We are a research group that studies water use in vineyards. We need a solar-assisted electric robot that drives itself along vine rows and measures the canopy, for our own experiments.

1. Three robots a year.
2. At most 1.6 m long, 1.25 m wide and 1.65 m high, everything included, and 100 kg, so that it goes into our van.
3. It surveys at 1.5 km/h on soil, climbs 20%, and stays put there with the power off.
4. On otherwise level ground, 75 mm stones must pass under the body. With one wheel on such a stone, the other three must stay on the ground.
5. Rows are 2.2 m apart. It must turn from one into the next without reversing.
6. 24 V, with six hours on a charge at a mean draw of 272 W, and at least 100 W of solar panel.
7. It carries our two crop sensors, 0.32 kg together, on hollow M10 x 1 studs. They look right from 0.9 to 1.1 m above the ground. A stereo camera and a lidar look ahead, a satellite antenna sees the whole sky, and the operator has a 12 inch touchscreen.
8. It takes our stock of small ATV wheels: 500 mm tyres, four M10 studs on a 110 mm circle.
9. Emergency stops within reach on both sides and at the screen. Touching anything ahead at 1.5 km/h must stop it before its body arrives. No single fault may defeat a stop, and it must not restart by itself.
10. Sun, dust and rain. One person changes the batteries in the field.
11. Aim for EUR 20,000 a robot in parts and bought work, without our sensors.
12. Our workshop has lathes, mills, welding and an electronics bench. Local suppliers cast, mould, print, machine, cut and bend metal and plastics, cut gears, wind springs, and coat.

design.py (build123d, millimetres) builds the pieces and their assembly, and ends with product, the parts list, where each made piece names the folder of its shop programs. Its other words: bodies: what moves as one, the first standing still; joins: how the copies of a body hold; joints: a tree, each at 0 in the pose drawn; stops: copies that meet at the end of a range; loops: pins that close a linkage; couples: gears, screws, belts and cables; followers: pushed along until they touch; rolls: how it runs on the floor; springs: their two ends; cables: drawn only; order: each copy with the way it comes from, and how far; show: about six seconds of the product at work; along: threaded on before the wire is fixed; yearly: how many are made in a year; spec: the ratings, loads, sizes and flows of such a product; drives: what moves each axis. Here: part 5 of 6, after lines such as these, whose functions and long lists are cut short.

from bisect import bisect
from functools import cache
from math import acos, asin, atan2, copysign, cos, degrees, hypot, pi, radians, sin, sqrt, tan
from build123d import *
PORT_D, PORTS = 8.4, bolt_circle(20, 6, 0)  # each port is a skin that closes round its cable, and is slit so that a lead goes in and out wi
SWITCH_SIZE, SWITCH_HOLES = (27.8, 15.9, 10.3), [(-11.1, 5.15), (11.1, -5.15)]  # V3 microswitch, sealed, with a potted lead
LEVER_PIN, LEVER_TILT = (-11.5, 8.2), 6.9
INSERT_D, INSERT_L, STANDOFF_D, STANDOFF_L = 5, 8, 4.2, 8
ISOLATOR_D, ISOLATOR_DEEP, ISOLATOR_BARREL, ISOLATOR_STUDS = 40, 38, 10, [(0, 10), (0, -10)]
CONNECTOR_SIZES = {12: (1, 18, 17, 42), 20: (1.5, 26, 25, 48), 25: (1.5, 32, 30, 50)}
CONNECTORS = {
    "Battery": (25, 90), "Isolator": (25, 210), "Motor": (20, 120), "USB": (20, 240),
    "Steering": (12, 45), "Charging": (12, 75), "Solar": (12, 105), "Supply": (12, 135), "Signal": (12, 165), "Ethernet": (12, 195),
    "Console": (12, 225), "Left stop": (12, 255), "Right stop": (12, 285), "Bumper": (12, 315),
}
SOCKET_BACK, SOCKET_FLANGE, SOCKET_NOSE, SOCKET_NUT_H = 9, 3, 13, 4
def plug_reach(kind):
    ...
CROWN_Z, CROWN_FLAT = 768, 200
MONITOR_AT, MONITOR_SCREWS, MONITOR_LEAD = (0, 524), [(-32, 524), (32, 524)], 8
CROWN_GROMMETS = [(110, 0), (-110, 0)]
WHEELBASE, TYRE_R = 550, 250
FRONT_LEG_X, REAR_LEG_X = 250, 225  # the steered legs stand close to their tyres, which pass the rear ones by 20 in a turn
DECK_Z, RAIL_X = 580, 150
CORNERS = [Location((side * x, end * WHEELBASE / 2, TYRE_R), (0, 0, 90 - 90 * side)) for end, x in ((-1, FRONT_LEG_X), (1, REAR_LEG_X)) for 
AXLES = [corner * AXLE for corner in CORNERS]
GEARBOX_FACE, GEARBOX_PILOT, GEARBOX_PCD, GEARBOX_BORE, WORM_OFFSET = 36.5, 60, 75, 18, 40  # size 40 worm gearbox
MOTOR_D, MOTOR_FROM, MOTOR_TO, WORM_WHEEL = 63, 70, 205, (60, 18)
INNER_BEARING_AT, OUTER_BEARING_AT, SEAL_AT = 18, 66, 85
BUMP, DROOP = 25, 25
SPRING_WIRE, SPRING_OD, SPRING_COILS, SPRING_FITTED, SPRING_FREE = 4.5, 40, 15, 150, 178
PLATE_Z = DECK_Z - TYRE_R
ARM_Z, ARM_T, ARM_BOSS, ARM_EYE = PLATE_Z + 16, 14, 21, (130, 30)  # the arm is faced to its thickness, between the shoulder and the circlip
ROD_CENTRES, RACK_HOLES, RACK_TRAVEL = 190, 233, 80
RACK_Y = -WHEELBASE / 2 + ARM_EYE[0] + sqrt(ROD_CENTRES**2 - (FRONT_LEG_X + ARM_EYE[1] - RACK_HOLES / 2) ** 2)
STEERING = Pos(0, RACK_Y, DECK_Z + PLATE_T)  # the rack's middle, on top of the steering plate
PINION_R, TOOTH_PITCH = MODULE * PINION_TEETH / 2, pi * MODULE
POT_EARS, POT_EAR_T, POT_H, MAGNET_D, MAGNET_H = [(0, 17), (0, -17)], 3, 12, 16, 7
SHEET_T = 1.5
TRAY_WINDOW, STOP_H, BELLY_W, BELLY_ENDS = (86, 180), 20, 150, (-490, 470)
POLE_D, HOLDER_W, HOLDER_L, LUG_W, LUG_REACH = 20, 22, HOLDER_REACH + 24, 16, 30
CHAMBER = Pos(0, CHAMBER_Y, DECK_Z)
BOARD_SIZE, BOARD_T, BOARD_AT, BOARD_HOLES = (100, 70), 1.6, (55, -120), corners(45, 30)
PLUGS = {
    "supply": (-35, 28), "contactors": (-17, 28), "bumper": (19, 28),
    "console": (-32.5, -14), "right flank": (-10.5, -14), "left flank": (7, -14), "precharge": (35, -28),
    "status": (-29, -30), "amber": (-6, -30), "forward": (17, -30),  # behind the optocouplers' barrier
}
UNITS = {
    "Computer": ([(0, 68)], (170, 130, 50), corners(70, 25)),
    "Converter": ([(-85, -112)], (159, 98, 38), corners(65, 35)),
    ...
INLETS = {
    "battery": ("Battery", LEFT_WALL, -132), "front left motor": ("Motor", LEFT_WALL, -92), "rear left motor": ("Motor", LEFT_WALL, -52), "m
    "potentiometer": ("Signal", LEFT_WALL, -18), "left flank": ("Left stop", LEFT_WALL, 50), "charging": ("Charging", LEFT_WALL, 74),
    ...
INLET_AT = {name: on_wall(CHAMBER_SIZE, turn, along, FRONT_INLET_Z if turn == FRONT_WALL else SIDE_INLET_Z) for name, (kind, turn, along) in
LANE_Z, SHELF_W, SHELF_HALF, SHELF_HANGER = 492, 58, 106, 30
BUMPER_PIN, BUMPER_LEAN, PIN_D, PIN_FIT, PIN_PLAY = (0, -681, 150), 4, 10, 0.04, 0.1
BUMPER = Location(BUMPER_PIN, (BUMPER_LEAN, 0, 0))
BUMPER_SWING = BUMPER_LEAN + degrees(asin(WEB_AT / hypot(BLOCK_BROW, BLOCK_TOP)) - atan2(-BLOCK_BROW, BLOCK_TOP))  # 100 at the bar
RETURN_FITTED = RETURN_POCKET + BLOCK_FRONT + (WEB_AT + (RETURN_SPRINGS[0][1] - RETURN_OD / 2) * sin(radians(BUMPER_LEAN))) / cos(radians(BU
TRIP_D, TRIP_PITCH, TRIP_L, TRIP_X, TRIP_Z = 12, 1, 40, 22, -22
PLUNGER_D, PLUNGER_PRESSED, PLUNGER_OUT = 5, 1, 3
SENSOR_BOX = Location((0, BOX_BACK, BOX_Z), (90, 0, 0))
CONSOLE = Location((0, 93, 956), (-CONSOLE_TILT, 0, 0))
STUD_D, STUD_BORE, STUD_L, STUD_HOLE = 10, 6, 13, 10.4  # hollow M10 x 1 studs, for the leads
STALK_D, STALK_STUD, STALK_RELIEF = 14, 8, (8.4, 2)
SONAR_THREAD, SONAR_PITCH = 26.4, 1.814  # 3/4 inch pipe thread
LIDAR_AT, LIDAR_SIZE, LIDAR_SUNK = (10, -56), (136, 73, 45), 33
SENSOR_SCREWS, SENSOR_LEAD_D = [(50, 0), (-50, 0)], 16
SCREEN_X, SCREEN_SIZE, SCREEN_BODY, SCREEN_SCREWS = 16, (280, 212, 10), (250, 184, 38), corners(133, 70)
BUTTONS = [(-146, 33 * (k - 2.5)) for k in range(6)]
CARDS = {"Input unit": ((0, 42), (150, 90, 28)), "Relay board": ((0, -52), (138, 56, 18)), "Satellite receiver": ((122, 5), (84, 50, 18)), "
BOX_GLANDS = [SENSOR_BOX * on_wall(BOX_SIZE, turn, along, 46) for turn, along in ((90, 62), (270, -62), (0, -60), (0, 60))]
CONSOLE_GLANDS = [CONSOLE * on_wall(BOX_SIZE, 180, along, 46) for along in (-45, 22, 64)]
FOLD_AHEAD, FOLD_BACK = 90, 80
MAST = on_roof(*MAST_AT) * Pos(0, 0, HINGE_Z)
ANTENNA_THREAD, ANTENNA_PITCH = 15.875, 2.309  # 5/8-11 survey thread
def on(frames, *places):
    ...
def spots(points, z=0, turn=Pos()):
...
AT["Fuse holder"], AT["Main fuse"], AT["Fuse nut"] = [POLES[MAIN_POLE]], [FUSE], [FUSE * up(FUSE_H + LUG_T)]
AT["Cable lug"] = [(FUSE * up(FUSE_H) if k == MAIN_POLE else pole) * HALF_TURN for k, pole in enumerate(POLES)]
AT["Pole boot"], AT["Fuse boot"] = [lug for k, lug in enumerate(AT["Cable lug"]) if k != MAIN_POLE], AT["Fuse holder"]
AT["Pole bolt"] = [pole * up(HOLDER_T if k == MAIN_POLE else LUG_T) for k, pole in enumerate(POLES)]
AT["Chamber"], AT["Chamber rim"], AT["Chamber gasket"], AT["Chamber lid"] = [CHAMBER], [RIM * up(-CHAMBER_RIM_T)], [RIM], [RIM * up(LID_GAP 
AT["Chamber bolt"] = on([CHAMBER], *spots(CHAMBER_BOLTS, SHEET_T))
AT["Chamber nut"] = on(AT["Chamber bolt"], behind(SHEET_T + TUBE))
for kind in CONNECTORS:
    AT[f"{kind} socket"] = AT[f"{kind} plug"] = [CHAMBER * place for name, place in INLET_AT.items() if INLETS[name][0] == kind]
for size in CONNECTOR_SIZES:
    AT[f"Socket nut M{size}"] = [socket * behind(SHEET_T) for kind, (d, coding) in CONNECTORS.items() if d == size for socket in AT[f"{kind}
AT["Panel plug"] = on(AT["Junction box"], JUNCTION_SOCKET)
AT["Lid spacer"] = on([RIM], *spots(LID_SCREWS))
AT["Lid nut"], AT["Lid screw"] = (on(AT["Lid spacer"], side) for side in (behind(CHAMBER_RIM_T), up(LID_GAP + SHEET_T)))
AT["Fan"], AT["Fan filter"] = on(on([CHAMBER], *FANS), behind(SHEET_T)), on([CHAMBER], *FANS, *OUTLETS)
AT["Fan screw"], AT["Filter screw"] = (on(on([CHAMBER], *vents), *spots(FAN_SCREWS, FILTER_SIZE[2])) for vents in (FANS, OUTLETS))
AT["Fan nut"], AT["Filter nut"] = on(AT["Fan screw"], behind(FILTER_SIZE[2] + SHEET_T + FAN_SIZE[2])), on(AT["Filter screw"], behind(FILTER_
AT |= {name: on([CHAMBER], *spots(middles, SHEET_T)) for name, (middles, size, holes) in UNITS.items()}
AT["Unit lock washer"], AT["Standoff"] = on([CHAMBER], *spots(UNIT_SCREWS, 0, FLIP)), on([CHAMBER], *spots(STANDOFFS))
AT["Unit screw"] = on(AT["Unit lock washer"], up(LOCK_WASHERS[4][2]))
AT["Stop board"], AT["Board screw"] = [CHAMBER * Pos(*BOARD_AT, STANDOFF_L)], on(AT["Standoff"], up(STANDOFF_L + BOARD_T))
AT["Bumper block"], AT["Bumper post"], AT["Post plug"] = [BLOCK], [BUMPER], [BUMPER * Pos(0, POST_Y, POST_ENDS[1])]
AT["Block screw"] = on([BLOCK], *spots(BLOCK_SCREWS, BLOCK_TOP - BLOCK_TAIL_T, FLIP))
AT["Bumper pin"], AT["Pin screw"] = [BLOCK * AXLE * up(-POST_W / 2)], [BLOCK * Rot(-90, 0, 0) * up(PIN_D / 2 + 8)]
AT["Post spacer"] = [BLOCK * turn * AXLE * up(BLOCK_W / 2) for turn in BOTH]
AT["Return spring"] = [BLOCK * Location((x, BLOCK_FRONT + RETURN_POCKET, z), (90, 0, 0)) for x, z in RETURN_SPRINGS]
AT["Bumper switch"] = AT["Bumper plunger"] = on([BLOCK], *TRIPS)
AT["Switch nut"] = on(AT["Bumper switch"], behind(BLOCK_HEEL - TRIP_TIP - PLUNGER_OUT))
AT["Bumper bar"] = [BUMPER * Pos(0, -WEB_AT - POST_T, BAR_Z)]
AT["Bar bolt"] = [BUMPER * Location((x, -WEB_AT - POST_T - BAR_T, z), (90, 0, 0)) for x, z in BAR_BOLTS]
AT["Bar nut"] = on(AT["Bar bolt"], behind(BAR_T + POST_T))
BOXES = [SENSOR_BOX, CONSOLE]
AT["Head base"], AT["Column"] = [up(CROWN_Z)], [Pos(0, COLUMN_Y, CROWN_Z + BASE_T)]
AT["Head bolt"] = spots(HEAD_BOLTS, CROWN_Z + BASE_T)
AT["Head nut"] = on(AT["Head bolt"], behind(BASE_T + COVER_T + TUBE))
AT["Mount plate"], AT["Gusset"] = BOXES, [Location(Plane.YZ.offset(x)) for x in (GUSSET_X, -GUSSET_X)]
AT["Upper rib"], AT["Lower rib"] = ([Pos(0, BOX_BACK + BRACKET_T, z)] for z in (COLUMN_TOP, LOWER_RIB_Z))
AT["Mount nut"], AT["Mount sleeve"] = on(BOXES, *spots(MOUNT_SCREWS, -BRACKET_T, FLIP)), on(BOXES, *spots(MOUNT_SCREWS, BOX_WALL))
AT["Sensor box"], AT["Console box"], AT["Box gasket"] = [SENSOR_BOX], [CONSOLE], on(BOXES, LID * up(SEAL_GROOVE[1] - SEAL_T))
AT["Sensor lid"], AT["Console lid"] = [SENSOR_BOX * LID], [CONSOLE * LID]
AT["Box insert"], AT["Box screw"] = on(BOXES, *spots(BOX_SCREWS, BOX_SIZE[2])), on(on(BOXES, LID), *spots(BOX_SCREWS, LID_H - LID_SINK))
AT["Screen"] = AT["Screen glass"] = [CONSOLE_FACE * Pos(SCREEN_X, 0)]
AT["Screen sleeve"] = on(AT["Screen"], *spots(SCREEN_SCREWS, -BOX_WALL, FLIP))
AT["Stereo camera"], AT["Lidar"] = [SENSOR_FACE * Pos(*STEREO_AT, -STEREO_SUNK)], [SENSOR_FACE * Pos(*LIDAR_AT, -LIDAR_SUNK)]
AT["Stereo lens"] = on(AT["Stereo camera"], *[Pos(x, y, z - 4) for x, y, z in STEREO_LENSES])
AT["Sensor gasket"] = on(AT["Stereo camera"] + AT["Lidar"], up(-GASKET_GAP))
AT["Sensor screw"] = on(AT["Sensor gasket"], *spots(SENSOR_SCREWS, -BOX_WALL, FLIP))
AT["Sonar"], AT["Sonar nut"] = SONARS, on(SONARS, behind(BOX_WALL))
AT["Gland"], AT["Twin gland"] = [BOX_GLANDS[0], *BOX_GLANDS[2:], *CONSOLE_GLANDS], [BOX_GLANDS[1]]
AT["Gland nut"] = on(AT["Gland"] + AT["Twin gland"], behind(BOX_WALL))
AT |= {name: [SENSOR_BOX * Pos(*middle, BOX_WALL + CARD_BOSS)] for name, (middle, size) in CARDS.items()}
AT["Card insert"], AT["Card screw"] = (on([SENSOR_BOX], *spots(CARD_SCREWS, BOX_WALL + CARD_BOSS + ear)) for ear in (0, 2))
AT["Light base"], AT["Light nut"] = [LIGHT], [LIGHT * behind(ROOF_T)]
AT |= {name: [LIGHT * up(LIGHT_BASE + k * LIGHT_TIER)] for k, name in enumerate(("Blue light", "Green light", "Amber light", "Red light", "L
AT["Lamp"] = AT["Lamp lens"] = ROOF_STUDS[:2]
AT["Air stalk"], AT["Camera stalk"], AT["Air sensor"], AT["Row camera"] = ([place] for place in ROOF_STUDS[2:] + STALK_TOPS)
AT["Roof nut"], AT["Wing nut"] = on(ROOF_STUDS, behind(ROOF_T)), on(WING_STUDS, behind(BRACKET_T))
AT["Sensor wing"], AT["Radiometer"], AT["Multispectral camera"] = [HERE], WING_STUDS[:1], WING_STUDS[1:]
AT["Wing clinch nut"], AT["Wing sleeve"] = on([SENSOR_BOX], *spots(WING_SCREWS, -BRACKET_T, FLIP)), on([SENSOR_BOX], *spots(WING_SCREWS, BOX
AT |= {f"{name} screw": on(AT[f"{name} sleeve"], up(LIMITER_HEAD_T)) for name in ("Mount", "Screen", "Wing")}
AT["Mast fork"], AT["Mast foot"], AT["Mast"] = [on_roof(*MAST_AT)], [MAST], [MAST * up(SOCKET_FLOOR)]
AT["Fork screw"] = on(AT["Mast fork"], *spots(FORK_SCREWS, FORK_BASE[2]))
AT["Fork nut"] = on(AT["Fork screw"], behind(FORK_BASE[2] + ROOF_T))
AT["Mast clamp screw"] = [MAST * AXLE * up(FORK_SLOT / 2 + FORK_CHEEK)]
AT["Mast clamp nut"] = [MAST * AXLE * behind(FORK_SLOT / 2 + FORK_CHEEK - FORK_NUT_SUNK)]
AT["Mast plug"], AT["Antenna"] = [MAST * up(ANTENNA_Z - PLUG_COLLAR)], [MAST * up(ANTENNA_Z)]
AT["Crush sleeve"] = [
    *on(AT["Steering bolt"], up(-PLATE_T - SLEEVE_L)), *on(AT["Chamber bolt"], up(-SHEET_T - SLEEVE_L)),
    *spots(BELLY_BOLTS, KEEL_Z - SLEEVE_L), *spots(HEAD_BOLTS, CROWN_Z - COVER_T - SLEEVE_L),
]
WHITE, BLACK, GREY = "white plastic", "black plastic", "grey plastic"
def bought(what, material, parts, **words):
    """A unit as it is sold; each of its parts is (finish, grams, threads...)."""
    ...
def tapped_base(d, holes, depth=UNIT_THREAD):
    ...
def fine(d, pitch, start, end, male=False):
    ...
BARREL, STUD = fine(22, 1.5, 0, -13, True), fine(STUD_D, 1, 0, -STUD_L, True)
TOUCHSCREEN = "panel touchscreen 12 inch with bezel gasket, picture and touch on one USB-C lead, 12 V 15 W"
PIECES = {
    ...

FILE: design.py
    **bought("boost solar charge controller 24 V 8 A, LiFePO4", "ABS", {"Solar controller": (BLACK, 185, *tapped_base(4, UNITS["Solar controller"][2]))}),
    **bought("dual DC motor driver 24 V, 2 x 15 A, 30 A peak, with encoder and limit inputs, current limits and a separate logic supply", "aluminium", {"Wheel driver": ("black paint", 62, *tapped_base(4, UNITS["Wheel driver"][2]))}),
    **bought("DC servo driver 24 V, 12 A, 25 A peak, with position loop on an analogue feedback input, two limit inputs, current limit, stall cut-off and a separate logic supply", "aluminium", {
        "Steering driver": ("black paint", 63, *tapped_base(4, UNITS["Steering driver"][2]))}),
    **bought("blade fuse block, two separate banks of 3 ways with minus bar, 32 V 100 A", "PA6", {"Fuse block": (BLACK, 130, *tapped_base(4, UNITS["Fuse block"][2]))}),
    **bought("blade fuse block, 4 ways, 32 V 75 A", "PA6", {"Motor fuse block": (BLACK, 60, *tapped_base(4, UNITS["Motor fuse block"][2]))}),
    **bought("mini blade fuse block, 10 separate ways, 32 V", "PA6", {"Branch fuse block": (BLACK, 80, *tapped_base(4, UNITS["Branch fuse block"][2]))}),
    **bought("DC contactor 100 A with mirror contact, coil 24 V 0.3 A", "PA6", {"Contactor": (BLACK, 310, *tapped_base(4, UNITS["Contactor"][2]))}),
    **bought("battery monitor 24 V with display", "ABS", {"Battery monitor": (GREY, 160, *tapped_base(4, [(y, 0) for y, z in MONITOR_SCREWS]))}),
    **bought("sealed mushroom emergency stop 22 mm, latching, 2 NC, 24 V 3 A", "PA6", {"Stop body": (GREY, 28, BARREL), "Stop head": ("red plastic", 9)}),
    **bought("sealed lit push button 22 mm, 2 NO + 1 NC with linked contacts, 24 V 3 A", "PA6", {"Button body": (GREY, 28, BARREL), "White cap": (WHITE, 5), "Blue cap": ("blue plastic", 5), "Green cap": ("green plastic", 5), "Amber cap": ("#f29a1d plastic", 5)}),
    **bought("sealed rotary main switch, battery isolator, 22 mm barrel, 32 V 100 A", "PA6", {"Main switch": (BLACK, 110, fine(22, 1.5, 0, ISOLATOR_BARREL, True))}),
    **bought("capped panel socket 22 mm (charging, Ethernet, CAN, USB)", "PA6", {"Socket": (BLACK, 22, BARREL)}),
    **bought("yellow backing plate 48 x 48 for a 22 mm control", "ABS", {"Stop plate": ("#e9b414 plastic", 2)}),
    **bought("yellow backing disc 50 for a 22 mm control", "ABS", {"Stop disc": ("#f2cf12 plastic", 1.7)}),
    **bought("black backing plate 32 x 36 for a 22 mm control", "ABS", {"Dial plate": (BLACK, 0.8)}),
    **bought("yellow aluminium warning plate 55 x 0.5, self-adhesive, lettered: M6 SCREWS OUT, NO BRAKE. ON A SLOPE FIRST HANG ROBOT BY KEEL RAILS ON A LINE FROM A VEHICLE UPHILL", "aluminium", {"Hub plate": ("#e9b414 paint", 2.2)}),
    **bought("panel ring nut M22 x 1.5", "PA6", dict.fromkeys(("Flank nut", "Console nut", "Light nut"), (GREY, 2, fine(22, 1.5, 0, 6)))),
    **bought("nylon cable gland M20 with slit seal and lock nut", "PA6", {"Gland": (BLACK, 13, fine(20, 1.5, 0, -9, True)), "Gland nut": (BLACK, 2, fine(20, 1.5, 0, 6))}),
    **bought("nylon cable gland M20 with a seal for two cables of 4 mm", "PA6", {"Twin gland": (BLACK, 14, fine(20, 1.5, 0, -9, True))}),
    **bought(TOUCHSCREEN, "aluminium", {"Screen": ("black paint", 1300, *tapped_base(4, SCREEN_SCREWS))}),
    **bought(TOUCHSCREEN, "glass", {"Screen glass": ("#27394f plastic", 200)}),
    **bought("stereo camera, 120 mm base, USB, 12 V 2.5 W", "aluminium", {"Stereo camera": ("#b79a6a paint", 335, *tapped_base(4, SENSOR_SCREWS)), "Stereo lens": (BLACK, 4)}),
    **bought("solid-state lidar, 11 beams over 88 degrees, 24 V 2.9 W", "ABS", {"Lidar": (BLACK, 250, *tapped_base(4, SENSOR_SCREWS))}),
    **bought("ultrasonic range sensor, 3/4 inch pipe thread, 5 V", "PVC", {"Sonar": (GREY, 32, fine(SONAR_THREAD, SONAR_PITCH, 0, -18, True)), "Sonar nut": (GREY, 3, fine(SONAR_THREAD, SONAR_PITCH, 0, 5))}),
    **bought("multifunction input and output unit, USB, 5 V", "ABS", {"Input unit": (WHITE, 210)}),
    **bought("relay module, 8 channels, 5 V", "FR4", {"Relay board": ("blue plastic", 115)}),
    **bought("satellite positioning receiver, two bands, with compass and inertial sensor, USB, 5 V 1 W", "aluminium", {"Satellite receiver": ("black paint", 70)}),
    **bought("powered USB 3 hub, 6 ports, 5 V", "ABS", {"USB hub": (BLACK, 60)}),
    **bought("LED stack light 56 mm, four tiers, 24 V 4 W", "PC", {
        "Light base": (BLACK, 80, BARREL), "Blue light": ("#1747c9 plastic", 45), "Green light": ("#12904f plastic", 45), "Amber light": ("#f28a14 plastic", 45), "Red light": ("#d1262c plastic", 45), "Light cap": (BLACK, 50)}),
    **bought("LED work lamp 24 V 10 W", "aluminium", {"Lamp": ("black paint", 260, STUD), "Lamp lens": ("light grey plastic", 10)}),
    **bought("air temperature and humidity sensor, 5 V", "ABS", {"Air sensor": (WHITE, 60, fine(STUD_D, 1, 0, STALK_STUD + 1))}),
    **bought("colour camera, USB, 5 V", "ABS", {"Row camera": ("dark grey plastic", 80, fine(STUD_D, 1, 0, STALK_STUD + 1))}),
    **bought("infrared radiometer with shield, 5 V", "aluminium", {"Radiometer": ("white paint", 130, STUD)}),
    **bought("multispectral camera, USB, 12 V 3 W", "aluminium", {"Multispectral camera": ("light grey paint", 190, STUD)}),
    **bought("satellite positioning antenna, 5/8-11 thread, 5 V", "ABS", {"Antenna": (BLACK, 110, fine(ANTENNA_THREAD, ANTENNA_PITCH, 0, 17))}),
}

def copies(*pieces, share=(0, 1)):
    """The names of the pieces' copies; share (k, n) takes the k-th of n equal runs of each."""
    return [f"{piece}-{n + 1}" for piece in pieces for n in range(len(AT[piece])) if n * share[1] // len(AT[piece]) == share[0]]


def joined(kind, piece, host):
    """Each copy of the piece with its share of the host."""
    return [[copy, f"{host}-{n * len(AT[host]) // len(AT[piece]) + 1}", kind] for n, copy in enumerate(copies(piece))]


def crossed(kind, piece, host):
    return [[a, b, kind] for a in copies(piece) for b in copies(host)]


def point(place, *offset):
    return [round(v, 3) for v in (place * Pos(*offset)).position]


def way(place, axis=(0, 0, 1)):
    return [round(v, 4) + 0.0 for v in (place * Pos(axis)).position - place.position]


# ---------------------------------------------------------------- Bodies, joins and joints
SIDES, WHEELS = ("left", "right"), ("front left", "front right", "rear left", "rear right")
LEG_PIECES = ("Yoke", "Guide rod", "Rod screw", "Tie plate", "Tie lock washer", "Tie screw", "Droop stop", "Bump stop", "Leg spring", "Damper rod", "Damper nut", "Yoke screw")
KINGPIN_PIECES = ("Kingpin", "Thrust shaft washer", "Pivot bearing inner", "Bearing spacer", "Kingpin circlip", "Steering arm", "Arm circlip", "Ball washer", "Arm pin")
CARRIER_PIECES = ("Carrier", "Bush", "Bush spacer", "Rod wiper", "Damper body", "Gearbox", "Wheel motor", "Hub housing", "Housing screw", "Hub bearing outer", "Hub seal")
WHEEL_PIECES = ("Hub shaft", "Gearbox output", "Drive key", "Hub bearing inner", "Hub circlip", "Hub bush", "Hub", "Wheel stud", "Wheel nut", "Hub cap", "Hub plate", "Cap screw", "Drive screw")
TYRES = copies("Front tyre", "Rear tyre")
BODIES = {
    "frame": ["Axle tube-1"],
    "left leg": [*copies(*LEG_PIECES, share=(0, 4)), *copies(*KINGPIN_PIECES, share=(0, 2)), "Rod ball-2", "Pot magnet-1", "Pot screw-1"],
    "right leg": [*copies(*LEG_PIECES, share=(1, 4)), *copies(*KINGPIN_PIECES, share=(1, 2)), "Rod ball-4"],
    **{f"{name} carrier": copies(*CARRIER_PIECES, share=(k, 4)) for k, name in enumerate(WHEELS)},
    **{f"{name} wheel": [*copies(*WHEEL_PIECES, share=(k, 4)), copies("Front rim", "Rear rim")[k], TYRES[k]] for k, name in enumerate(WHEELS)},
    "pinion": copies("Pinion", "Pinion key", "Pinion screw", "Steering shaft"),
    "rack": [*copies("Rack slide", "Rack", "Rack screw", "Stop pin", "Rod spacer", "Rack pin"), "Rod ball-1", "Rod ball-3"],
    **{f"{side} track rod": copies("Track rod", "Track rod nut", "Rod end", share=(k, 2)) for k, side in enumerate(SIDES)},
    **{f"{side} {lever.lower()}": [f"{lever}-{k + 1}"] for lever in ("Limit lever", "Bumper plunger") for k, side in enumerate(SIDES)},
    "bumper": copies("Bumper post", "Post plug", "Bumper bar", "Bar bolt", "Bar nut"),
    "mast": copies("Mast foot", "Mast", "Mast plug", "Antenna"),
}
LEGS = ("left leg", "right leg", "frame", "frame")

# The frame and the pedestal are TIG welded and not aged again, so they are sized for the 115 MPa that 6061-T6 keeps beside a seam:
# the frame carries 64 MPa in a 3 g bump and 88 MPa with its wheels stalled against a kerb, the pedestal's base 73 MPa under 200 N on the console.
# Screws without a nylon-insert nut or a lock washer take thread locker, or a nylon patch where they hold plastics;
# studs and screws through the walls of the chamber and the head's boxes go in with sealant. Locker, patch and sealant are not drawn
JOINS = [
    *crossed("weld", "Axle tube", "Deck rail"), *crossed("weld", "Middle tube", "Deck rail"), *crossed("weld", "End tube", "Deck rail"),
    *crossed("weld", "End tube", "Hoop"), *crossed("weld", "Skirt tube", "Hoop"), *crossed("weld", "Crown tube", "Hoop"), *crossed("weld", "Skirt tube", "Keel rail"),
    *joined("weld", "Hanger", "Keel rail"), *[[hanger, "Axle tube-2", "weld"] for hanger in copies("Hanger")], *crossed("weld", "Nose plate", "Keel rail"),
    *joined("weld", "Cable shelf", "Deck rail"),
    *[[plate, tube, "weld"] for end in (0, 1) for plate in copies("Leg plate", share=(end, 2)) for tube in copies("Axle tube", share=(end, 2))],
    *joined("weld", "Column", "Head base"), ["Mount plate-1", "Column-1", "weld"], *crossed("weld", "Gusset", "Mount plate"), *joined("weld", "Chamber rim", "Chamber"),
    *[[rib, host, "weld"] for rib in copies("Upper rib", "Lower rib") for host in ("Column-1", "Mount plate-1", *copies("Gusset"))],
    *joined("crimp", "Hoop nut", "Hoop"), *joined("crimp", "Skirt nut", "Skirt tube"),
    *joined("press", "Bush", "Carrier"), *joined("press", "Rod wiper", "Carrier"), *joined("press", "Hub bush", "Hub"), *joined("press", "Pivot seal", "Pivot housing"),
    *joined("press", "Hub seal", "Hub housing"), *joined("press", "Hub bearing outer", "Hub housing"), *joined("press", "Hub bearing inner", "Hub shaft"),
    *joined("press", "Pivot bearing outer", "Pivot housing"), *joined("press", "Post cap", "Rear post"),
    *joined("press", "Thrust housing washer", "Pivot housing"), *joined("press", "Thrust shaft washer", "Kingpin"),
    *joined("press", "Stop pin", "Rack slide"), *joined("press", "Post plug", "Bumper post"),
    *joined("press", "Crown grommet", "Crown cover"),
    *joined("press", "Lid nut", "Chamber rim"), *joined("press", "Standoff", "Chamber"), *joined("press", "Mount nut", "Mount plate"), *joined("press", "Wing clinch nut", "Sensor wing"),
    *joined("press", "Card insert", "Sensor box"), *[[insert, box, "press"] for k, box in enumerate(("Sensor box-1", "Console box-1")) for insert in copies("Box insert", "Mount sleeve", share=(k, 2))],
    *joined("press", "Wing sleeve", "Sensor box"), *joined("press", "Screen sleeve", "Console lid"), *joined("glue", "Edge strip", "Cable shelf"),
    *joined("glue", "Hub plate", "Hub cap"), *joined("glue", "Bump stop", "Yoke"), *joined("glue", "Droop stop", "Tie plate"), *joined("glue", "Mast", "Mast foot"), *joined("glue", "Mast plug", "Mast"),
    *joined("glue", "Solar cells", "Solar panel"), *joined("glue", "Junction box", "Solar panel"), *joined("glue", "Screen glass", "Screen"), *joined("glue", "Lamp lens", "Lamp"),
    *joined("glue", "Chamber gasket", "Chamber rim"), ["Box gasket-1", "Sensor lid-1", "glue"], ["Box gasket-2", "Console lid-1", "glue"],
    *joined("tie", "Battery strap", "Battery"), *crossed("tie", "Battery strap", "Keel rail"),
    *joined("press", "Pole boot", "Battery"), *joined("press", "Fuse boot", "Fuse holder"),
]


def steer_angle(travel):
    """How far the left leg turns when the rack moves toward +x."""
    dx, dy = RACK_HOLES / 2 + travel - FRONT_LEG_X, RACK_Y + WHEELBASE / 2
    span, arm = hypot(dx, dy), hypot(*ARM_EYE)
    return degrees(atan2(dy, dx) - acos((span**2 + arm**2 - ROD_CENTRES**2) / (2 * span * arm)) - atan2(*ARM_EYE))


def hinge(name, on_body, moves, at, axis, **words):
    return {"name": name, "type": "hinge", "on": on_body, "moves": moves, "at": at, "axis": axis, **words}


X, Y, Z = [1, 0, 0], [0, 1, 0], [0, 0, 1]
LOCK = round(degrees(RACK_TRAVEL / PINION_R), 2)
STEER_RANGE = [round(steer_angle(RACK_TRAVEL), 1), round(steer_angle(-RACK_TRAVEL), 1)]
LEVERS = [(f"{side} limit lever", AT["Limit lever"][k], f"Limit lever-{k + 1}") for k, side in enumerate(SIDES)]
PLUNGERS = [(f"{side} bumper plunger", AT["Bumper plunger"][k], f"Bumper plunger-{k + 1}") for k, side in enumerate(SIDES)]
JOINTS = [
    hinge("steering", "frame", "pinion", point(AT["Pinion"][0]), Z, range=[-LOCK, LOCK]),
    {"name": "rack", "type": "slide", "on": "frame", "moves": "rack", "at": point(STEERING), "axis": X, "range": [-RACK_TRAVEL, RACK_TRAVEL]},
    hinge("left pivot", "frame", "left leg", point(KINGPINS[0], 0, 0, PLATE_Z), Z, range=STEER_RANGE),
    hinge("right pivot", "frame", "right leg", point(KINGPINS[1], 0, 0, PLATE_Z), Z, range=[-a for a in STEER_RANGE[::-1]]),
    *[hinge(f"{side} track rod", "rack", f"{side} track rod", point(rod), Z, range=[-25, 25]) for side, rod in zip(SIDES, TRACK_RODS)],
    *[{"name": f"{name} suspension", "type": "slide", "on": leg, "moves": f"{name} carrier", "at": point(corner), "axis": Z, "range": [-DROOP, BUMP]} for name, leg, corner in zip(WHEELS, LEGS, CORNERS)],
    *[hinge(f"{name} wheel", f"{name} carrier", f"{name} wheel", point(axle, 0, 0, OUTER_BEARING_AT), X) for name, axle in zip(WHEELS, AXLES)],
    hinge("bumper", "frame", "bumper", list(BUMPER_PIN), [-1, 0, 0], range=[0, round(BUMPER_SWING, 2)]),
    *[hinge(name, "frame", name, point(switch, *LEVER_PIN), way(switch, (0, 0, -1)), range=[0, LEVER_TILT - 0.1]) for name, switch, lever in LEVERS],
    *[{"name": name, "type": "slide", "on": "frame", "moves": name, "at": point(switch), "axis": way(switch), "range": [-1, PLUNGER_PRESSED]} for name, switch, plunger in PLUNGERS],
    hinge("antenna fold", "frame", "mast", point(MAST), X, range=[-FOLD_BACK, FOLD_AHEAD], holds_by=["Mast foot-1", "Mast fork-1"]),
]
STOPS = [
    *[{"joint": "rack", "at": end, "between": ["Stop pin-1", "Steering plate-1"]} for end in (-RACK_TRAVEL, RACK_TRAVEL)],
    *[{"joint": f"{name} suspension", "at": BUMP, "between": [f"Damper body-{k + 1}", f"Bump stop-{k + 1}"]} for k, name in enumerate(WHEELS)],
    *[{"joint": f"{name} suspension", "at": -DROOP, "between": [f"Carrier-{k + 1}", f"Droop stop-{2 * k + 1}"]} for k, name in enumerate(WHEELS)],
    *[{"joint": "bumper", "at": end, "between": ["Bumper post-1", "Bumper block-1"]} for end in (0, round(BUMPER_SWING, 2))],
    *[{"joint": "antenna fold", "at": end, "between": ["Mast foot-1", "Mast fork-1"]} for end in (-FOLD_BACK, FOLD_AHEAD)],
]
SPRINGS = [
    *[{"copy": f"Leg spring-{k + 1}", "from": [f"{name} carrier", point(seat)], "to": [leg, point(seat, 0, 0, SPRING_FITTED)]} for k, (name, leg, seat) in enumerate(zip(WHEELS, LEGS, AT["Leg spring"]))],
    *[{"copy": f"Return spring-{k + 1}", "from": ["frame", point(seat)], "to": ["bumper", point(seat, 0, 0, RETURN_FITTED)]} for k, seat in enumerate(AT["Return spring"])],
]
# The wheels have no brake but their worms, which lock themselves
DRIVES = [
    *[{"joint": f"{name} wheel", "by": [f"Gearbox-{k + 1}", f"Gearbox output-{k + 1}"], "rated": 23, "peak": 48, "speed": 162, "brake": True} for k, name in enumerate(WHEELS)],
    {"joint": "steering", "by": ["Steering gearbox-1", "Steering shaft-1"], "rated": 10, "peak": 25, "speed": 180},
]

# ---------------------------------------------------------------- Order of assembly
ABOVE, BELOW, OUTSIDE, FAR_SIDE = (0, 0, 1), (0, 0, -1), (1, 0, 0), (-1, 0, 0)


def fit(pieces, travel, axis=ABOVE, share=(0, 1)):
    """Steps that bring copies in along an axis of their own; the parts of a unit, joined by +, come together."""
    first, *others = pieces.split(" + ")
    steps = {}
    for copy in copies(first, share=share):
        n = int(copy.rpartition("-")[2]) - 1
        steps.setdefault(tuple(way(AT[first][n], axis)), []).extend([copy, *(c for other in others for c in copies(other, share=(n, len(AT[first]))))])
    return [{"put": names, "from": list(direction), "travel": travel} for direction, names in steps.items()]


def one_by_one(piece, travel):
    return [step for k in range(len(AT[piece])) for step in fit(piece, travel, share=(k, len(AT[piece])))]


def in_pairs(piece, travel):
    pairs = len(AT[piece]) // 2
    return [step for k in range(pairs) for step in fit(piece, travel, share=(k, pairs))]


def put(names, direction, travel):
    return [{"put": names, "from": list(direction), "travel": travel}]


def by_path(names, *moves):
    return {"put": names, "path": [list(move) for move in moves]}


def group(name, *runs):
    return {"group": name, "steps": [step for run in runs for step in run]}


def aside(name, direction, travel, *runs):
    """A group that is built on the bench and then brought in."""
    return [group(name, *runs), *put([f"@{name}"], direction, travel)]


def frame_steps():
    return [
        *fit("Deck rail", 50), *fit("Axle tube", 50), *fit("Middle tube", 50), *fit("Leg plate", 30), *fit("End tube", 60), *put(copies("Hanger"), BELOW, 50), *fit("Keel rail", 50, BELOW),
        *fit("Skirt tube", 60), *fit("Nose plate", 30, BELOW), *put(["Hoop-1"], OUTSIDE, 100), *put(["Hoop-2"], FAR_SIDE, 100), *fit("Crown tube", 60),
        *fit("Cable shelf", 60, BELOW), *fit("Hoop nut", 20), *fit("Skirt nut", 20), *in_pairs("Crush sleeve", 110), *fit("Edge strip", 80, Y),
    ]


def corner_steps(k):
    """Hub, gear motor and leg of one corner, which then goes up into its plate."""
    mine, out = (k, 4), way(AXLES[k])
    bearings = "Hub bearing outer + Hub bearing inner"
    hub = aside(f"{WHEELS[k]} hub", out, 140,
        fit("Hub housing", 100, share=mine), fit(bearings, 40, share=(2 * k + 1, 8)), fit("Hub shaft", 200, share=mine), fit("Hub seal", 50, share=mine),
        fit(bearings, 140, BELOW, (2 * k, 8)), fit("Hub circlip", 120, BELOW, mine), fit("Drive key", 20, share=mine))
    flange = aside(f"{WHEELS[k]} flange", out, 50, fit("Hub", 40, share=mine), fit("Hub bush", 40, share=mine), fit("Wheel stud", 40, share=mine))
    yoke = aside(f"{WHEELS[k]} yoke", ABOVE, 320, fit("Yoke", 40, share=mine), fit("Guide rod", 40, BELOW, mine), fit("Rod screw", 40, share=mine))
    if k < 2:
        pivots = "Pivot bearing outer + Pivot bearing inner"
        top = [
            *fit("Kingpin", 20, share=(k, 2)), *fit("Yoke screw", 45, share=mine),
            *aside(f"{WHEELS[k]} pivot", ABOVE, 150, fit("Pivot housing", 100, share=(k, 2)), fit(pivots, 50, BELOW, (2 * k, 4)),
                fit("Thrust shaft washer + Thrust housing washer", 30, BELOW, (k, 2)), fit("Pivot seal", 20, share=(k, 2))),
            *fit("Bearing spacer", 110, share=(k, 2)), *fit(pivots, 50, share=(2 * k + 1, 4)), *fit("Kingpin circlip", 50, share=(k, 2))]
    else:
        top = [*fit("Rear post", 20, share=(k - 2, 2)), *fit("Yoke screw", 45, share=mine), *fit("Post cap", 20, share=(k - 2, 2))]
    return aside(f"{WHEELS[k]} corner", BELOW, 500,
        fit("Carrier", 100, share=mine), fit("Bush spacer", 80, share=mine), fit("Bush", 50, share=mine), fit("Rod wiper", 15, share=mine),
        fit("Damper body + Damper rod", 30, share=mine), fit("Bump stop", 50, share=mine), fit("Leg spring", 200, share=mine),
        yoke, fit("Damper nut", 30, share=mine), top, fit("Droop stop", 20, BELOW, mine), fit("Tie plate", 20, BELOW, mine), fit("Tie lock washer", 10, share=mine), fit("Tie screw", 30, share=mine),
        hub, put(copies("Gearbox", "Wheel motor", "Gearbox output", share=mine), way(AXLES[k], BELOW), 100), fit("Housing screw", 110, share=mine),
        flange, fit("Hub cap", 20, share=mine), fit("Cap screw", 40, share=mine), fit("Drive screw", 40, share=mine), fit("Hub plate", 10, share=mine))


def steering_steps():
    slide = aside("rack bar", ABOVE, 40, fit("Rack slide", 20), fit("Stop pin", 40), fit("Rack", 20), fit("Rack screw", 40))
    rods = [step for k, side in enumerate(SIDES) for step in aside(f"{side} tie rod", ABOVE, 40,
        fit("Track rod", 20, share=(k, 2)), fit("Track rod nut", 40, BELOW, (k, 2)), fit("Rod end + Rod ball", 40, FAR_SIDE, (k, 2)))]
    plate = aside("steering plate", ABOVE, 40, fit("Steering plate", 20), put(copies("Limit switch", "Limit lever"), BELOW, 30), fit("Limit screw", 30))
    pot = aside("steering sensor", ABOVE, 50, fit("Pot bracket", 50), fit("Pot body", 20), fit("Pot bolt", 20), fit("Pot nut", 15))
    screws = one_by_one("Leg screw", 25)
    return [
        *screws[:2], *screws[4:], *put(copies("Steering arm"), ABOVE, 40), *fit("Arm circlip", 20), *fit("Pot magnet", 20), *pot, *screws[2:4], *fit("Pot screw", 15),
        *plate, *fit("Steering bolt", 60), *in_pairs("Steering nut", 45), *fit("Steering gearbox + Steering motor + Steering shaft", 100, BELOW), *fit("Motor screw", 30),
        *slide, *fit("Pinion key", 10), *fit("Pinion", 40), *fit("Pinion screw", 20), *put(copies("Rack guide", share=(0, 2)), Y, 30), *put(copies("Rack guide", share=(1, 2)), (0, -1, 0), 30), *fit("Guide screw", 40),
        *fit("Rod spacer", 20), *fit("Ball washer", 20), *rods, *fit("Rack pin", 40), *fit("Arm pin", 40),
    ]


def chamber_steps():
    """The chamber is wired on the bench, from its sockets to its units; all other leads only plug in."""
    units = [step for name in UNITS for step in fit(name, 110)]
    sockets = [*[step for kind in CONNECTORS for step in fit(f"{kind} socket", 20)], *[step for d in CONNECTOR_SIZES for step in fit(f"Socket nut M{d}", 15)]]
    chamber = group("electronics",
        fit("Chamber", 110), fit("Chamber rim", 10), fit("Lid nut", 10), fit("Standoff", 15, BELOW), fit("Fan", 40), fit("Fan filter", 15),
        fit("Fan screw", 45), fit("Fan nut", 15), fit("Filter screw", 25), fit("Filter nut", 15),
        units, fit("Unit lock washer", 10), fit("Unit screw", 15), fit("Stop board", 110), fit("Board screw", 15), sockets, fit("Chamber gasket", 10))
    return [
        chamber, by_path(["@electronics"], (0, 0, 10), (0, 650, 0)), *fit("Chamber bolt", 110), *fit("Chamber nut", 60), *fit("Lid spacer", 10), *fit("Chamber lid", 20, BELOW), *fit("Lid screw", 15),
        *[step for kind in CONNECTORS for step in fit(f"{kind} plug", 20)],
    ]


def keel_steps():
    return [*fit("Belly plate", 20, BELOW), *fit("Battery tray", 40), *fit("Battery stop", 70), *in_pairs("Keel bolt", 110), *fit("Keel nut", 20)]


def battery_steps():
    """The straps are threaded round the keel first and lie open. The batteries come in from the rear, over the stop; to change them, only the rear cover comes off."""
    return [
        group("front battery", fit("Battery", 30, share=(0, 2)), fit("Cable lug", 20, share=(0, 2)), fit("Pole bolt", 20, share=(0, 2))),
        group("rear battery", fit("Battery", 30, share=(1, 2)), fit("Fuse holder", 20), fit("Main fuse", 45), fit("Cable lug", 20, share=(1, 2)), fit("Pole bolt", 20, share=(1, 2)), fit("Fuse nut", 20)),
        *[by_path([f"@{name} battery"], (0, 0, STOP_H + 2), (0, 900, 0)) for name in ("front", "rear")],
        {"put": copies("Battery strap"), "in_place": "tied"}, *fit("Pole boot", 25), *fit("Fuse boot", 50),
    ]


def shell_steps():
    left = aside("left side", OUTSIDE, 250,
        fit("Left flank", 200, OUTSIDE), put(["Corner cover-1"], FAR_SIDE, 200), put(["Opposite corner cover-1"], FAR_SIDE, 200), fit("Seam rivet", 20, share=(0, 2)),
        fit("Stop plate", 40), put(["Stop body-1", "Stop head-1", "Button body-1", "Green cap-1", *copies("Socket")], OUTSIDE, 60), put([f"Flank nut-{n}" for n in (1, 3, 4, 5, 6, 7)], FAR_SIDE, 50),
        fit("Main switch", 40, BELOW), fit("Dial plate", 40), put(["Flank nut-8"], OUTSIDE, 40))
    right = aside("right side", FAR_SIDE, 250,
        fit("Right flank", 200, OUTSIDE), put(["Corner cover-2"], OUTSIDE, 200), put(["Opposite corner cover-2"], OUTSIDE, 200), fit("Seam rivet", 20, share=(1, 2)),
        fit("Stop disc", 40), put(["Stop body-2", "Stop head-2"], FAR_SIDE, 60), put(["Flank nut-2"], OUTSIDE, 50), fit("Toggle", 30, BELOW), fit("Toggle nut", 20), fit("Battery monitor", 50), fit("Monitor screw", 20))
    return [*left, *right, *aside("crown", ABOVE, 30, fit("Crown cover", 20), one_by_one("Crown grommet", 20)), *fit("Crown screw", 30)]


def cover_steps():
    ends = [step for k, name in enumerate(("rear cover", "front cover")) for step in aside(name, way(BOTH[k], (0, 1, 0.15)), 600,
        fit("End cover", 50, share=(k, 2)), fit("Solar panel + Solar cells + Junction box", 50, (0, 0.7, 0.7), (k, 2)), fit("Hem screw", 20, share=(k, 2)),
        fit("Hem washer", 20, share=(k, 2)), fit("Hem nut", 20, share=(k, 2)))]
    return [*ends, *fit("Cover screw", 30), *fit("Panel plug", 15)]


def head_steps():
    mast = aside("antenna mast", ABOVE, 40, fit("Mast foot", 40), fit("Mast", 40), fit("Mast plug", 30), fit("Antenna", 30))
    eyes = aside("sensor front", way(SENSOR_BOX), 60,
        fit("Sensor lid", 40), fit("Box gasket", 15, BELOW, (0, 2)), fit("Sensor gasket", 45), fit("Stereo camera + Stereo lens", 70), fit("Lidar", 50), fit("Sensor screw", 20))
    buttons = [*copies("Stop body", "Stop head", share=(1, 2)), *copies("Button body")[1:], *copies("White cap", "Blue cap", "Amber cap"), "Green cap-2"]
    desk = aside("console front", way(CONSOLE), 60,
        fit("Console lid", 40), fit("Screen sleeve", 10), fit("Box gasket", 15, BELOW, (1, 2)), fit("Screen + Screen glass", 50), fit("Screen screw", 20), put(buttons, way(CONSOLE), 60), fit("Console nut", 50))
    wing = aside("crop sensors", FAR_SIDE, 80, fit("Sensor wing", 30), fit("Wing clinch nut", 10), fit("Radiometer", 20), fit("Multispectral camera", 20), fit("Wing nut", 20))
    plates = [aside(name, way(BOXES[k]), 30, fit("Mount plate", 20, share=(k, 2)), fit("Mount nut", 10, share=(k, 2))) for k, name in enumerate(("sensor plate", "console plate"))]
    pedestal = aside("pedestal", ABOVE, 30,
        fit("Head base", 20), fit("Column", 20), plates[0], fit("Lower rib", 70, Y), fit("Upper rib", 70, Y), put(copies("Gusset"), Y, 200), plates[1])
    cases = [
        aside("sensor case", way(SENSOR_BOX), 30, fit("Sensor box", 30), fit("Box insert", 15, share=(0, 2)), fit("Card insert", 15), fit("Mount sleeve", 10, share=(0, 2)), fit("Wing sleeve", 10)),
        aside("console case", way(CONSOLE), 30, fit("Console box", 30), fit("Box insert", 15, share=(1, 2)), fit("Mount sleeve", 10, share=(1, 2)))]
    boxes = [
        *cases, fit("Mount screw", 20), wing, fit("Wing screw", 20),
        *[fit(name, 100) for name in CARDS], fit("Card screw", 15), fit("Sonar", 30), fit("Sonar nut", 25), fit("Gland", 12), fit("Twin gland", 12), fit("Gland nut", 15),
        fit("Mast fork", 20), fit("Fork screw", 25), fit("Fork nut", 15), mast, fit("Mast clamp nut", 15), fit("Mast clamp screw", 45),
        fit("Light base + Blue light + Green light + Amber light + Red light + Light cap", 30), fit("Light nut", 25), fit("Lamp + Lamp lens", 20),
        fit("Air stalk", 20), fit("Camera stalk", 20), fit("Roof nut", 15), fit("Row camera", 20), fit("Air sensor", 20), eyes, desk, fit("Box screw", 40)]
    return [*pedestal, *fit("Head bolt", 60), *fit("Head nut", 20), *[step for run in boxes for step in run]]


def bumper_steps():
    nuts = by_path(copies("Bar nut"), [13 * v for v in way(BUMPER, Y)], [40 * v for v in way(BUMPER)])
    post = aside("bumper arm", (0, -1, 0), 60, fit("Bumper post", 30), fit("Bumper bar", 250, (0, -1, 0)), fit("Bar bolt", 30), [nuts], fit("Post plug", 20))
    block = aside("bumper mount", BELOW, 30, fit("Bumper block", 30), fit("Bumper switch + Bumper plunger", 35, BELOW), fit("Switch nut", 30))
    return [*block, *fit("Block screw", 30), *fit("Return spring", 50), *post, *put(copies("Post spacer"), BELOW, 40), *fit("Bumper pin", 110), *fit("Pin screw", 25)]


ORDER = [
    *frame_steps(), *keel_steps(), *[step for k in range(4) for step in corner_steps(k)], *steering_steps(), *chamber_steps(), *battery_steps(),
    *fit("Front rim + Front tyre", 120), *fit("Rear rim + Rear tyre", 160), *fit("Wheel nut", 30), *shell_steps(), *head_steps(), *cover_steps(), *bumper_steps(),
]

# ---------------------------------------------------------------- Cables
# Battery rail, 25.6 V, 60 A terminal fuse: two batteries in series, 10 mm2 leads, to the first bank and the minus bar of the fuse block.
# Charging, 28.8 V: the two panels in parallel, the boost controller (5 A) and the left flank's charging socket (10 A), each on a 15 A fuse of that bank.
# Switched rail, 25.6 V, 10 mm2: from that bank's stud through the main switch, which isolates all but the charging, to the first contactor's input and the fuse block's second bank.
# Motor rail, 25.6 V, 10 mm2: two contactors in series (coils 0.3 A each), and the motor fuse block: 30 A and 4 mm2 to each wheel driver, 7.5 A and 1.5 mm2 to the steering driver,
#   and 1 A on the 0.5 mm2 precharge lead. The rail feeds only the drivers' bridges, and has no source during a stop.
#   Wheel motors, 8.5 A rated: each has its own channel, limited to 18 A, with a speed loop on its encoder; one 8 mm lead of 2 x 1.5 mm2 and 4 x 0.14 mm2.
#   The left driver runs the left wheels, the right one the right wheels. All five motors have a thermal switch in their winding.
#   Steering motor, 4 A rated, 2 x 1 mm2: its servo driver closes a position loop on the potentiometer, allows 10 A for 1 s and then 4 A, and cuts off after 3 s of stall.
#   The loop slows the rack to 10 mm/s for the last 10 mm. Each limit switch is a closed contact on a limit input, and cuts the drive toward its end before the pin meets the stop.
# Branch fuse block, fed by 2.5 mm2 from a 20 A fuse of the second bank, and from the converter; each way is fused for its thinnest wire:
#   25.6 V: converter 10 A; stop board 2 A; battery monitor 1 A; head 3 A, for the lidar and the relay board's contacts, which switch the stack light and the lamps.
#   12 V: computer 7.5 A; both fans 1 A; touchscreen 2 A; head 1 A, for the stereo and multispectral cameras; 1 A for the three drivers' logic, with the encoders and the potentiometer.
#   5 V: head 3 A, for the hub, the receiver with its antenna, input unit, relay board, sonars, radiometer, air sensor and row camera.
# Stop loops, two of 0.35 A: each runs through one contact of all four stop buttons and through one bumper switch, and feeds one contactor's coil by a relay that holds itself.
#   Either green button, held for a second, precharges the drivers through 47 ohm from behind the stop buttons; let go, it starts both relays, if both contactors' mirror contacts show them open.
#   The amber console button bridges only the bumper switches, ahead of the relays, so the robot still needs a green start. Its closed contact lies in the wheel drivers' forward limit:
#   held or stuck, it lets the robot only back off. A pressed bumper opens that limit too.
#   The computer stays on and reads the mirror contacts through an optocoupler. Driving by itself, it keeps to 1.5 km/h.
# Signals: the three cameras, the receiver and the input unit (lidar, sonars, radiometer, air sensor, relay board) go to the hub, and by one shielded USB 3 lead to the computer.
# the white and blue buttons go to its inputs.
#   The toggles and the flank's Ethernet, CAN and USB sockets each have their own lead to the computer, which commands the drivers by serial line.
# Each lead into the chamber ends in a plug that is coded for its job. The three supply plugs have each voltage on the same pole; the four signal plugs each use poles of their own.
# Cores, and the small plugs on the units, are not drawn
BEND = 3.6  # least radius, in diameters


def rounded_way(body, points, radius):
    """The places along a polyline whose corners are rounded."""
    points = [Vector(p) for p in points]
    ways = [(b - a).normalized() for a, b in zip(points, points[1:])]
    places = [(points[0], ways[0])]
    for corner, before, after in zip(points[1:], ways, ways[1:]):
        reach = radius * tan(radians(before.get_angle(after)) / 2)
        places += [(corner - before * reach, before), (corner + after * reach, after)]
    places.append((points[-1], ways[-1]))
    return [[body, [round(v, 2) for v in at], [round(v, 4) for v in heading]] for at, heading in places]


def cable(d, *points, finish="black rubber", start=None):
    """start: (body, point, direction) where it leaves a moving body, and hangs free to the first of points."""
    loose = [[start[0], list(start[1]), list(start[2])]] if start else []
    return {"d": d, "finish": finish, "through": loose + rounded_way("frame", points, BEND * d)}


def within(frame, *points):
    return [point(frame, *p) for p in points]


OVERHEAD, RISER_X, FLANK_X = DECK_Z + 88, 256, 276


def terminal(name, along=0, k=0):
    """From above onto the terminals of a unit's k-th copy."""
    middles, (width, length, height), holes = UNITS[name]
    return within(CHAMBER * Pos(middles[k]) * Pos(along, 10 - length / 2), (0, 0, OVERHEAD - DECK_Z), (0, 0, SHEET_T + height + 4))


def on_board(plug):
    return within(CHAMBER * Pos(BOARD_AT) * Pos(PLUGS[plug]), (0, 0, OVERHEAD - DECK_Z), (0, 0, STANDOFF_L + BOARD_T))


def link(d, first, second, **words):
    return cable(d, *first[::-1], *second, **words)


def plug_end(inlet, shift=0):
    return Vector(point(CHAMBER * INLET_AT[inlet], shift, 0, plug_reach(INLETS[inlet][0])))


def inner_lead(d, inlet, end, shift=0, **words):
    """Inside the chamber, from the back of a socket."""
    return cable(d, *within(CHAMBER * INLET_AT[inlet], (shift, 0, -SOCKET_BACK), (shift, 0, -SOCKET_BACK - BEND * d - 2)), *end, **words)


def side_entry(inlet, lane, shift=0, level=LANE_Z):
    """From a lane under the deck, up to a plug in the chamber's side."""
    x, y, z = plug_end(inlet, shift)
    return [(copysign(lane, x), y, level), (copysign(RISER_X, x), y, level), (copysign(RISER_X, x), y, z), (x, y, z)]


def flank_lead(d, back, inlet, shift=0, **words):
    """From the back of a flank's panel part to its plug."""
    (x, y, z), end = back.position, plug_end(inlet, shift)
    return cable(d, point(back), (copysign(FLANK_X, x), y, z), (copysign(FLANK_X, x), end.Y, end.Z), end, **words)


def low_lead(d, back, inlet, lane):
    """From the back of one of the left flank's lower sockets: up first, to pass over the rear axle tubes."""
    (x, y, z), end = back.position, plug_end(inlet)
    return cable(d, point(back), (lane, y, z), (lane, y + 90, DECK_Z + 20), (lane, end.Y, end.Z), end)


def crown_entry(inlet, k):
    """Down through the k-th port of a grommet in the crown, to a plug in the chamber's front."""
    (u, v), end = PORTS[k], plug_end(inlet)
    x, bow = copysign(CROWN_GROMMETS[0][0], end.X), end.Y - 32
    return [(x + u, v, CROWN_Z + 36), (x + u, v, CROWN_Z - 26), (end.X, bow, end.Z + 48), (end.X, bow, end.Z), end]


def lug_end(k):
    return point(AT["Cable lug"][k], -LUG_REACH, 0, 4)


MOTOR_LEAD_D, MOTOR_LOOP_Z = 8, 320
MOTOR_LOOPS = [((146, -201), (112, -135)), ((108, 300), (100, 225))]  # front and rear: where a lead drops beside its motor, and where it rises to its lane


def motor_lead(k):
    """It arches over from the gland, under the deck rail at full bump, and hangs in a loop that takes up bounce and steering."""
    side, radius = (1, -1)[k % 2], BEND * MOTOR_LEAD_D
    gland = Vector(point(AT["Wheel motor"][k], -MOTOR_TO - 6, WORM_OFFSET))
    drop, rise = (Vector(side * x, y) for x, y in MOTOR_LOOPS[k // 2])
    arch = [gland, gland + (0, 0, radius + 0.5), drop + (0, 0, gland.Z + radius + 0.5), drop + (0, 0, gland.Z)]
    loop = [drop + (0, 0, MOTOR_LOOP_Z + radius + 0.5), drop + (0, 0, MOTOR_LOOP_Z), rise + (0, 0, MOTOR_LOOP_Z), rise + (0, 0, LANE_Z)]
    lead = cable(MOTOR_LEAD_D, *loop, *side_entry(f"{WHEELS[k]} motor", abs(rise.X)))
    return {**lead, "through": rounded_way(f"{WHEELS[k]} carrier", arch, radius) + lead["through"]}


def hops(d, backs, depth=24):
    """Short leads from the back of each panel part to the next; backs are their places there."""
    low = min((backs[0].inverse() * back).position.Z for back in backs) - depth
    floor = lambda back: point(backs[0], *tuple((backs[0].inverse() * back).position)[:2], low)
    return [cable(d, point(a), floor(a), floor(b), point(b)) for a, b in zip(backs, backs[1:])]


def console_lead(k, d, inside, inlet, port, **words):
    x, side = point(CONSOLE_GLANDS[k])[0], copysign(1, plug_end(inlet).X)
    loop = [*within(CONSOLE, *inside), point(CONSOLE_GLANDS[k], 0, 0, 88), (x + side * 20, 205, CROWN_Z + 16), (side * 110, 100, CROWN_Z + 16)]
    return cable(d, *loop, *crown_entry(inlet, port), **words)


def in_box(d, *points):
    return cable(d, *within(SENSOR_BOX, *points))


DRIP_LOOP = 50  # width and depth of the antenna lead's slack


def drip_loop(x, y, z):
    """Down behind a place in front of a gland, under it, and up to it."""
    return [(x, y + DRIP_LOOP, z - DRIP_LOOP), (x, y, z - DRIP_LOOP), (x, y, z)]


STOP_BACKS, BUTTON_BACKS, SOCKET_BACKS = on(AT["Stop body"], up(-42)), on(AT["Button body"], up(-42)), on(AT["Socket"], up(-26))
MAIN_TAGS, TOGGLE_BACKS = on(AT["Main switch"], *spots(ISOLATOR_STUDS, -ISOLATOR_DEEP)), on([AT["Toggle"][k] for k in (2, 0, 1)], up(-15))
TRIP_TAGS = [point(switch, 0, 0, -TRIP_L) for switch in AT["Bumper switch"]]
LIMIT_TAGS = [point(switch, SWITCH_SIZE[0] / 2 + 4, 0.5) for switch in AT["Limit switch"]]
POT_TAG, STEER_TAG = Vector(point(AT["Pot body"][0], 0, 0, POT_H)), Vector(point(STEER_MOTOR, -17, 0, -159.5))
RED = "red rubber"
CABLES = [
    cable(8, lug_end(0), Vector(lug_end(0)) + (32, 0), Vector(lug_end(3)) + (32, 0), lug_end(3)),
    cable(8, lug_end(2), Vector(lug_end(2)) + (32, 0), (98, 300, LANE_Z), (84, 255, LANE_Z), *side_entry("battery", 84, 5), finish=RED),
    cable(8, lug_end(1), Vector(lug_end(1)) + (40, 0), *side_entry("battery", lug_end(1)[0] + 40, -5, lug_end(1)[2])),
    *[motor_lead(k) for k in range(4)],
    cable(6, STEER_TAG, (STEER_TAG.X, STEER_TAG.Y, 395), (-92, STEER_TAG.Y - 45, 395), (-92, STEER_TAG.Y - 45, LANE_Z), *side_entry("steering motor", 92)),
    cable(4, POT_TAG, (POT_TAG.X, POT_TAG.Y, OVERHEAD + 8), (RISER_X - 10, plug_end("potentiometer").Y - 50, OVERHEAD + 8), plug_end("potentiometer") + (RISER_X - 227, 0), plug_end("potentiometer")),
    cable(3, LIMIT_TAGS[0], Vector(LIMIT_TAGS[0]) + (0, 13), Vector(LIMIT_TAGS[0]) + (0, 13, -40), Vector(LIMIT_TAGS[1]) + (0, 13, -40), Vector(LIMIT_TAGS[1]) + (0, 13), LIMIT_TAGS[1]),
    cable(3, LIMIT_TAGS[1], Vector(LIMIT_TAGS[1]) + (0, 13), (LIMIT_TAGS[1][0], LIMIT_TAGS[1][1] + 13, LANE_Z), *side_entry("limits", 101)),
    cable(4, TRIP_TAGS[0], Vector(TRIP_TAGS[0]) + (0, 20), Vector(TRIP_TAGS[1]) + (0, 20), TRIP_TAGS[1]),
    cable(5, TRIP_TAGS[1], Vector(TRIP_TAGS[1]) + (0, 20), (-TRIP_X, -600, 172), (-TRIP_X, -508, 172), (-TRIP_X, -508, 212), (-TRIP_X, -160, 212), (-TRIP_X, -160, LANE_Z), (-84, -120, LANE_Z), *side_entry("bumper", 84)),
    *hops(4, [STOP_BACKS[0], BUTTON_BACKS[0]]), flank_lead(6, STOP_BACKS[0], "left flank"), flank_lead(5, STOP_BACKS[1], "right flank"),
    *[flank_lead(8, tag, "main switch", shift, finish=RED) for tag, shift in zip(MAIN_TAGS, (-5, 5))], flank_lead(6, SOCKET_BACKS[0], "charging"),
    flank_lead(6, SOCKET_BACKS[1], "Ethernet"), low_lead(5, SOCKET_BACKS[2], "CAN", 290), low_lead(5, SOCKET_BACKS[3], "USB", 300),
    *hops(4, TOGGLE_BACKS, 44), flank_lead(4, TOGGLE_BACKS[1], "toggles"), flank_lead(4, AT["Battery monitor"][0], "monitor"),
    *hops(4, STOP_BACKS[2:], 34), *hops(4, BUTTON_BACKS[1:]),
    cable(4, *within(CONSOLE, (*BUTTONS[4], 73), (*BUTTONS[4], 52), (-80, BUTTONS[4][1], 52), (-80, BUTTONS[4][1], 77))),
    *hops(4, [BUTTON_BACKS[4], STOP_BACKS[3]], 40),
    inner_lead(8, "battery", terminal("Fuse block", -25), 5, finish=RED), inner_lead(8, "battery", terminal("Fuse block", 25), -5),
    inner_lead(8, "main switch", terminal("Fuse block", -15), 5, finish=RED), inner_lead(8, "main switch", terminal("Contactor", -10), -5, finish=RED),
    *[inner_lead(6, f"{name} motor", terminal("Wheel driver", 24 * (k // 2) - 12, k % 2)) for k, name in enumerate(WHEELS)],
    *[inner_lead(d, inlet, terminal("Steering driver", along)) for d, inlet, along in ((5, "steering motor", -20), (3, "limits", 8), (3, "potentiometer", 20))],
    *[inner_lead(4, inlet, on_board(inlet)) for inlet in ("console", "left flank", "right flank", "bumper")], inner_lead(3, "console", on_board("amber")),
    *[inner_lead(d, inlet, terminal("Computer", along)) for d, inlet, along in ((6, "Ethernet", 8), (4, "CAN", 16), (5, "USB", 23), (4, "toggles", -55), (6, "screen data", 30), (6, "head data", 45))],
    *[inner_lead(4, inlet, terminal("Branch fuse block", along)) for inlet, along in (("monitor", -24), ("screen supply", -18), ("head supply", -12))],
    *[inner_lead(5, inlet, terminal("Solar controller", along)) for inlet, along in (("front panel", 0), ("rear panel", -20))],
    inner_lead(5, "charging", terminal("Fuse block", 8)),
    link(8, terminal("Contactor", 10), terminal("Contactor", -10, 1), finish=RED),
    link(8, terminal("Contactor", 10, 1), terminal("Motor fuse block", 16), finish=RED),
    *[link(5, terminal("Motor fuse block", along), terminal(*driver), finish=RED) for along, driver in ((4, ("Wheel driver", 26, 0)), (-4, ("Wheel driver", 26, 1)), (-12, ("Steering driver", -8)))],
    *[link(5, terminal("Fuse block", along), terminal(*load)) for along, load in ((33, ("Wheel driver", -26, 0)), (17, ("Wheel driver", -26, 1)), (12, ("Steering driver", -28)), (20, ("Converter", -40)))],
    link(5, terminal("Fuse block", 0), terminal("Solar controller", 40)),
    link(8, terminal("Contactor", -15), terminal("Fuse block", -33), finish=RED),
    link(4, terminal("Fuse block", -7), terminal("Branch fuse block", 24), finish=RED),
    link(3, on_board("precharge"), terminal("Motor fuse block", 9), finish=RED),
    *[link(3, terminal("Branch fuse block", 28), terminal(*driver)) for driver in (("Wheel driver", 18, 0), ("Wheel driver", 18, 1), ("Steering driver", 28))],
    link(4, terminal("Branch fuse block", 18), terminal("Converter", 50), finish=RED),
    link(6, terminal("Converter", 0), terminal("Branch fuse block", 12)),
    link(4, terminal("Branch fuse block", 6), on_board("supply")),
    link(5, terminal("Branch fuse block", 0), terminal("Computer", 60)),
    *[link(4, on_board("contactors"), terminal("Contactor", 0, k)) for k in range(2)],
    link(3, on_board("status"), terminal("Computer", -20)),
    *[link(3, start, terminal("Wheel driver", along, k)) for start, along in ((on_board("forward"), 4), (terminal("Computer", 0), -4)) for k in range(2)],
    link(3, terminal("Computer", -70), terminal("Steering driver", 0)),
    *[cable(3, point(fan, 0, -38.5, 25), point(fan, 0, -38.5, 45), *terminal("Branch fuse block", x)) for fan, x in zip(AT["Fan"], (-4, -8))],
    *[cable(5, *within(plug, (0, 0, plug_reach("Solar")), (0, 0, 66), (-22, 24, 105)), *crown_entry(inlet, k)) for plug, inlet, k in zip(AT["Panel plug"], ("rear panel", "front panel"), (3, 0))],
    console_lead(0, 8, [(45, 60, 77), (45, 60, 46)], "screen data", 2),
    console_lead(1, 6, [(-22, 60, 77), (-22, 60, 46)], "screen supply", 1, finish=RED),
    console_lead(2, 7, [(*BUTTONS[5], 73), (*BUTTONS[5], 46), (-64, BUTTONS[5][1], 46)], "console", 2),
    cable(8, *within(SENSOR_BOX, (-30, 20, 40), (-30, 20, 70), (-30, -18, 70), (-60, -70, 46)), point(BOX_GLANDS[2], 0, 0, 50), *crown_entry("head supply", 4)),
    cable(6, *within(SENSOR_BOX, (-105, 12, 30), (-105, 12, 60), (60, -30, 60), (60, -80, 46)), point(BOX_GLANDS[3], 0, 0, 50), *crown_entry("head data", 4)),
    in_box(4, (-63, 28, 21), (-92, 28, 21)),
    in_box(4, (105, 0, 30), (105, 0, 50), (-120, 15, 50), (-120, 15, 30)),
    in_box(4, (*LIDAR_AT, 82), (*LIDAR_AT, 58), (LIDAR_AT[0], 12, 58), (LIDAR_AT[0], 12, 40)),
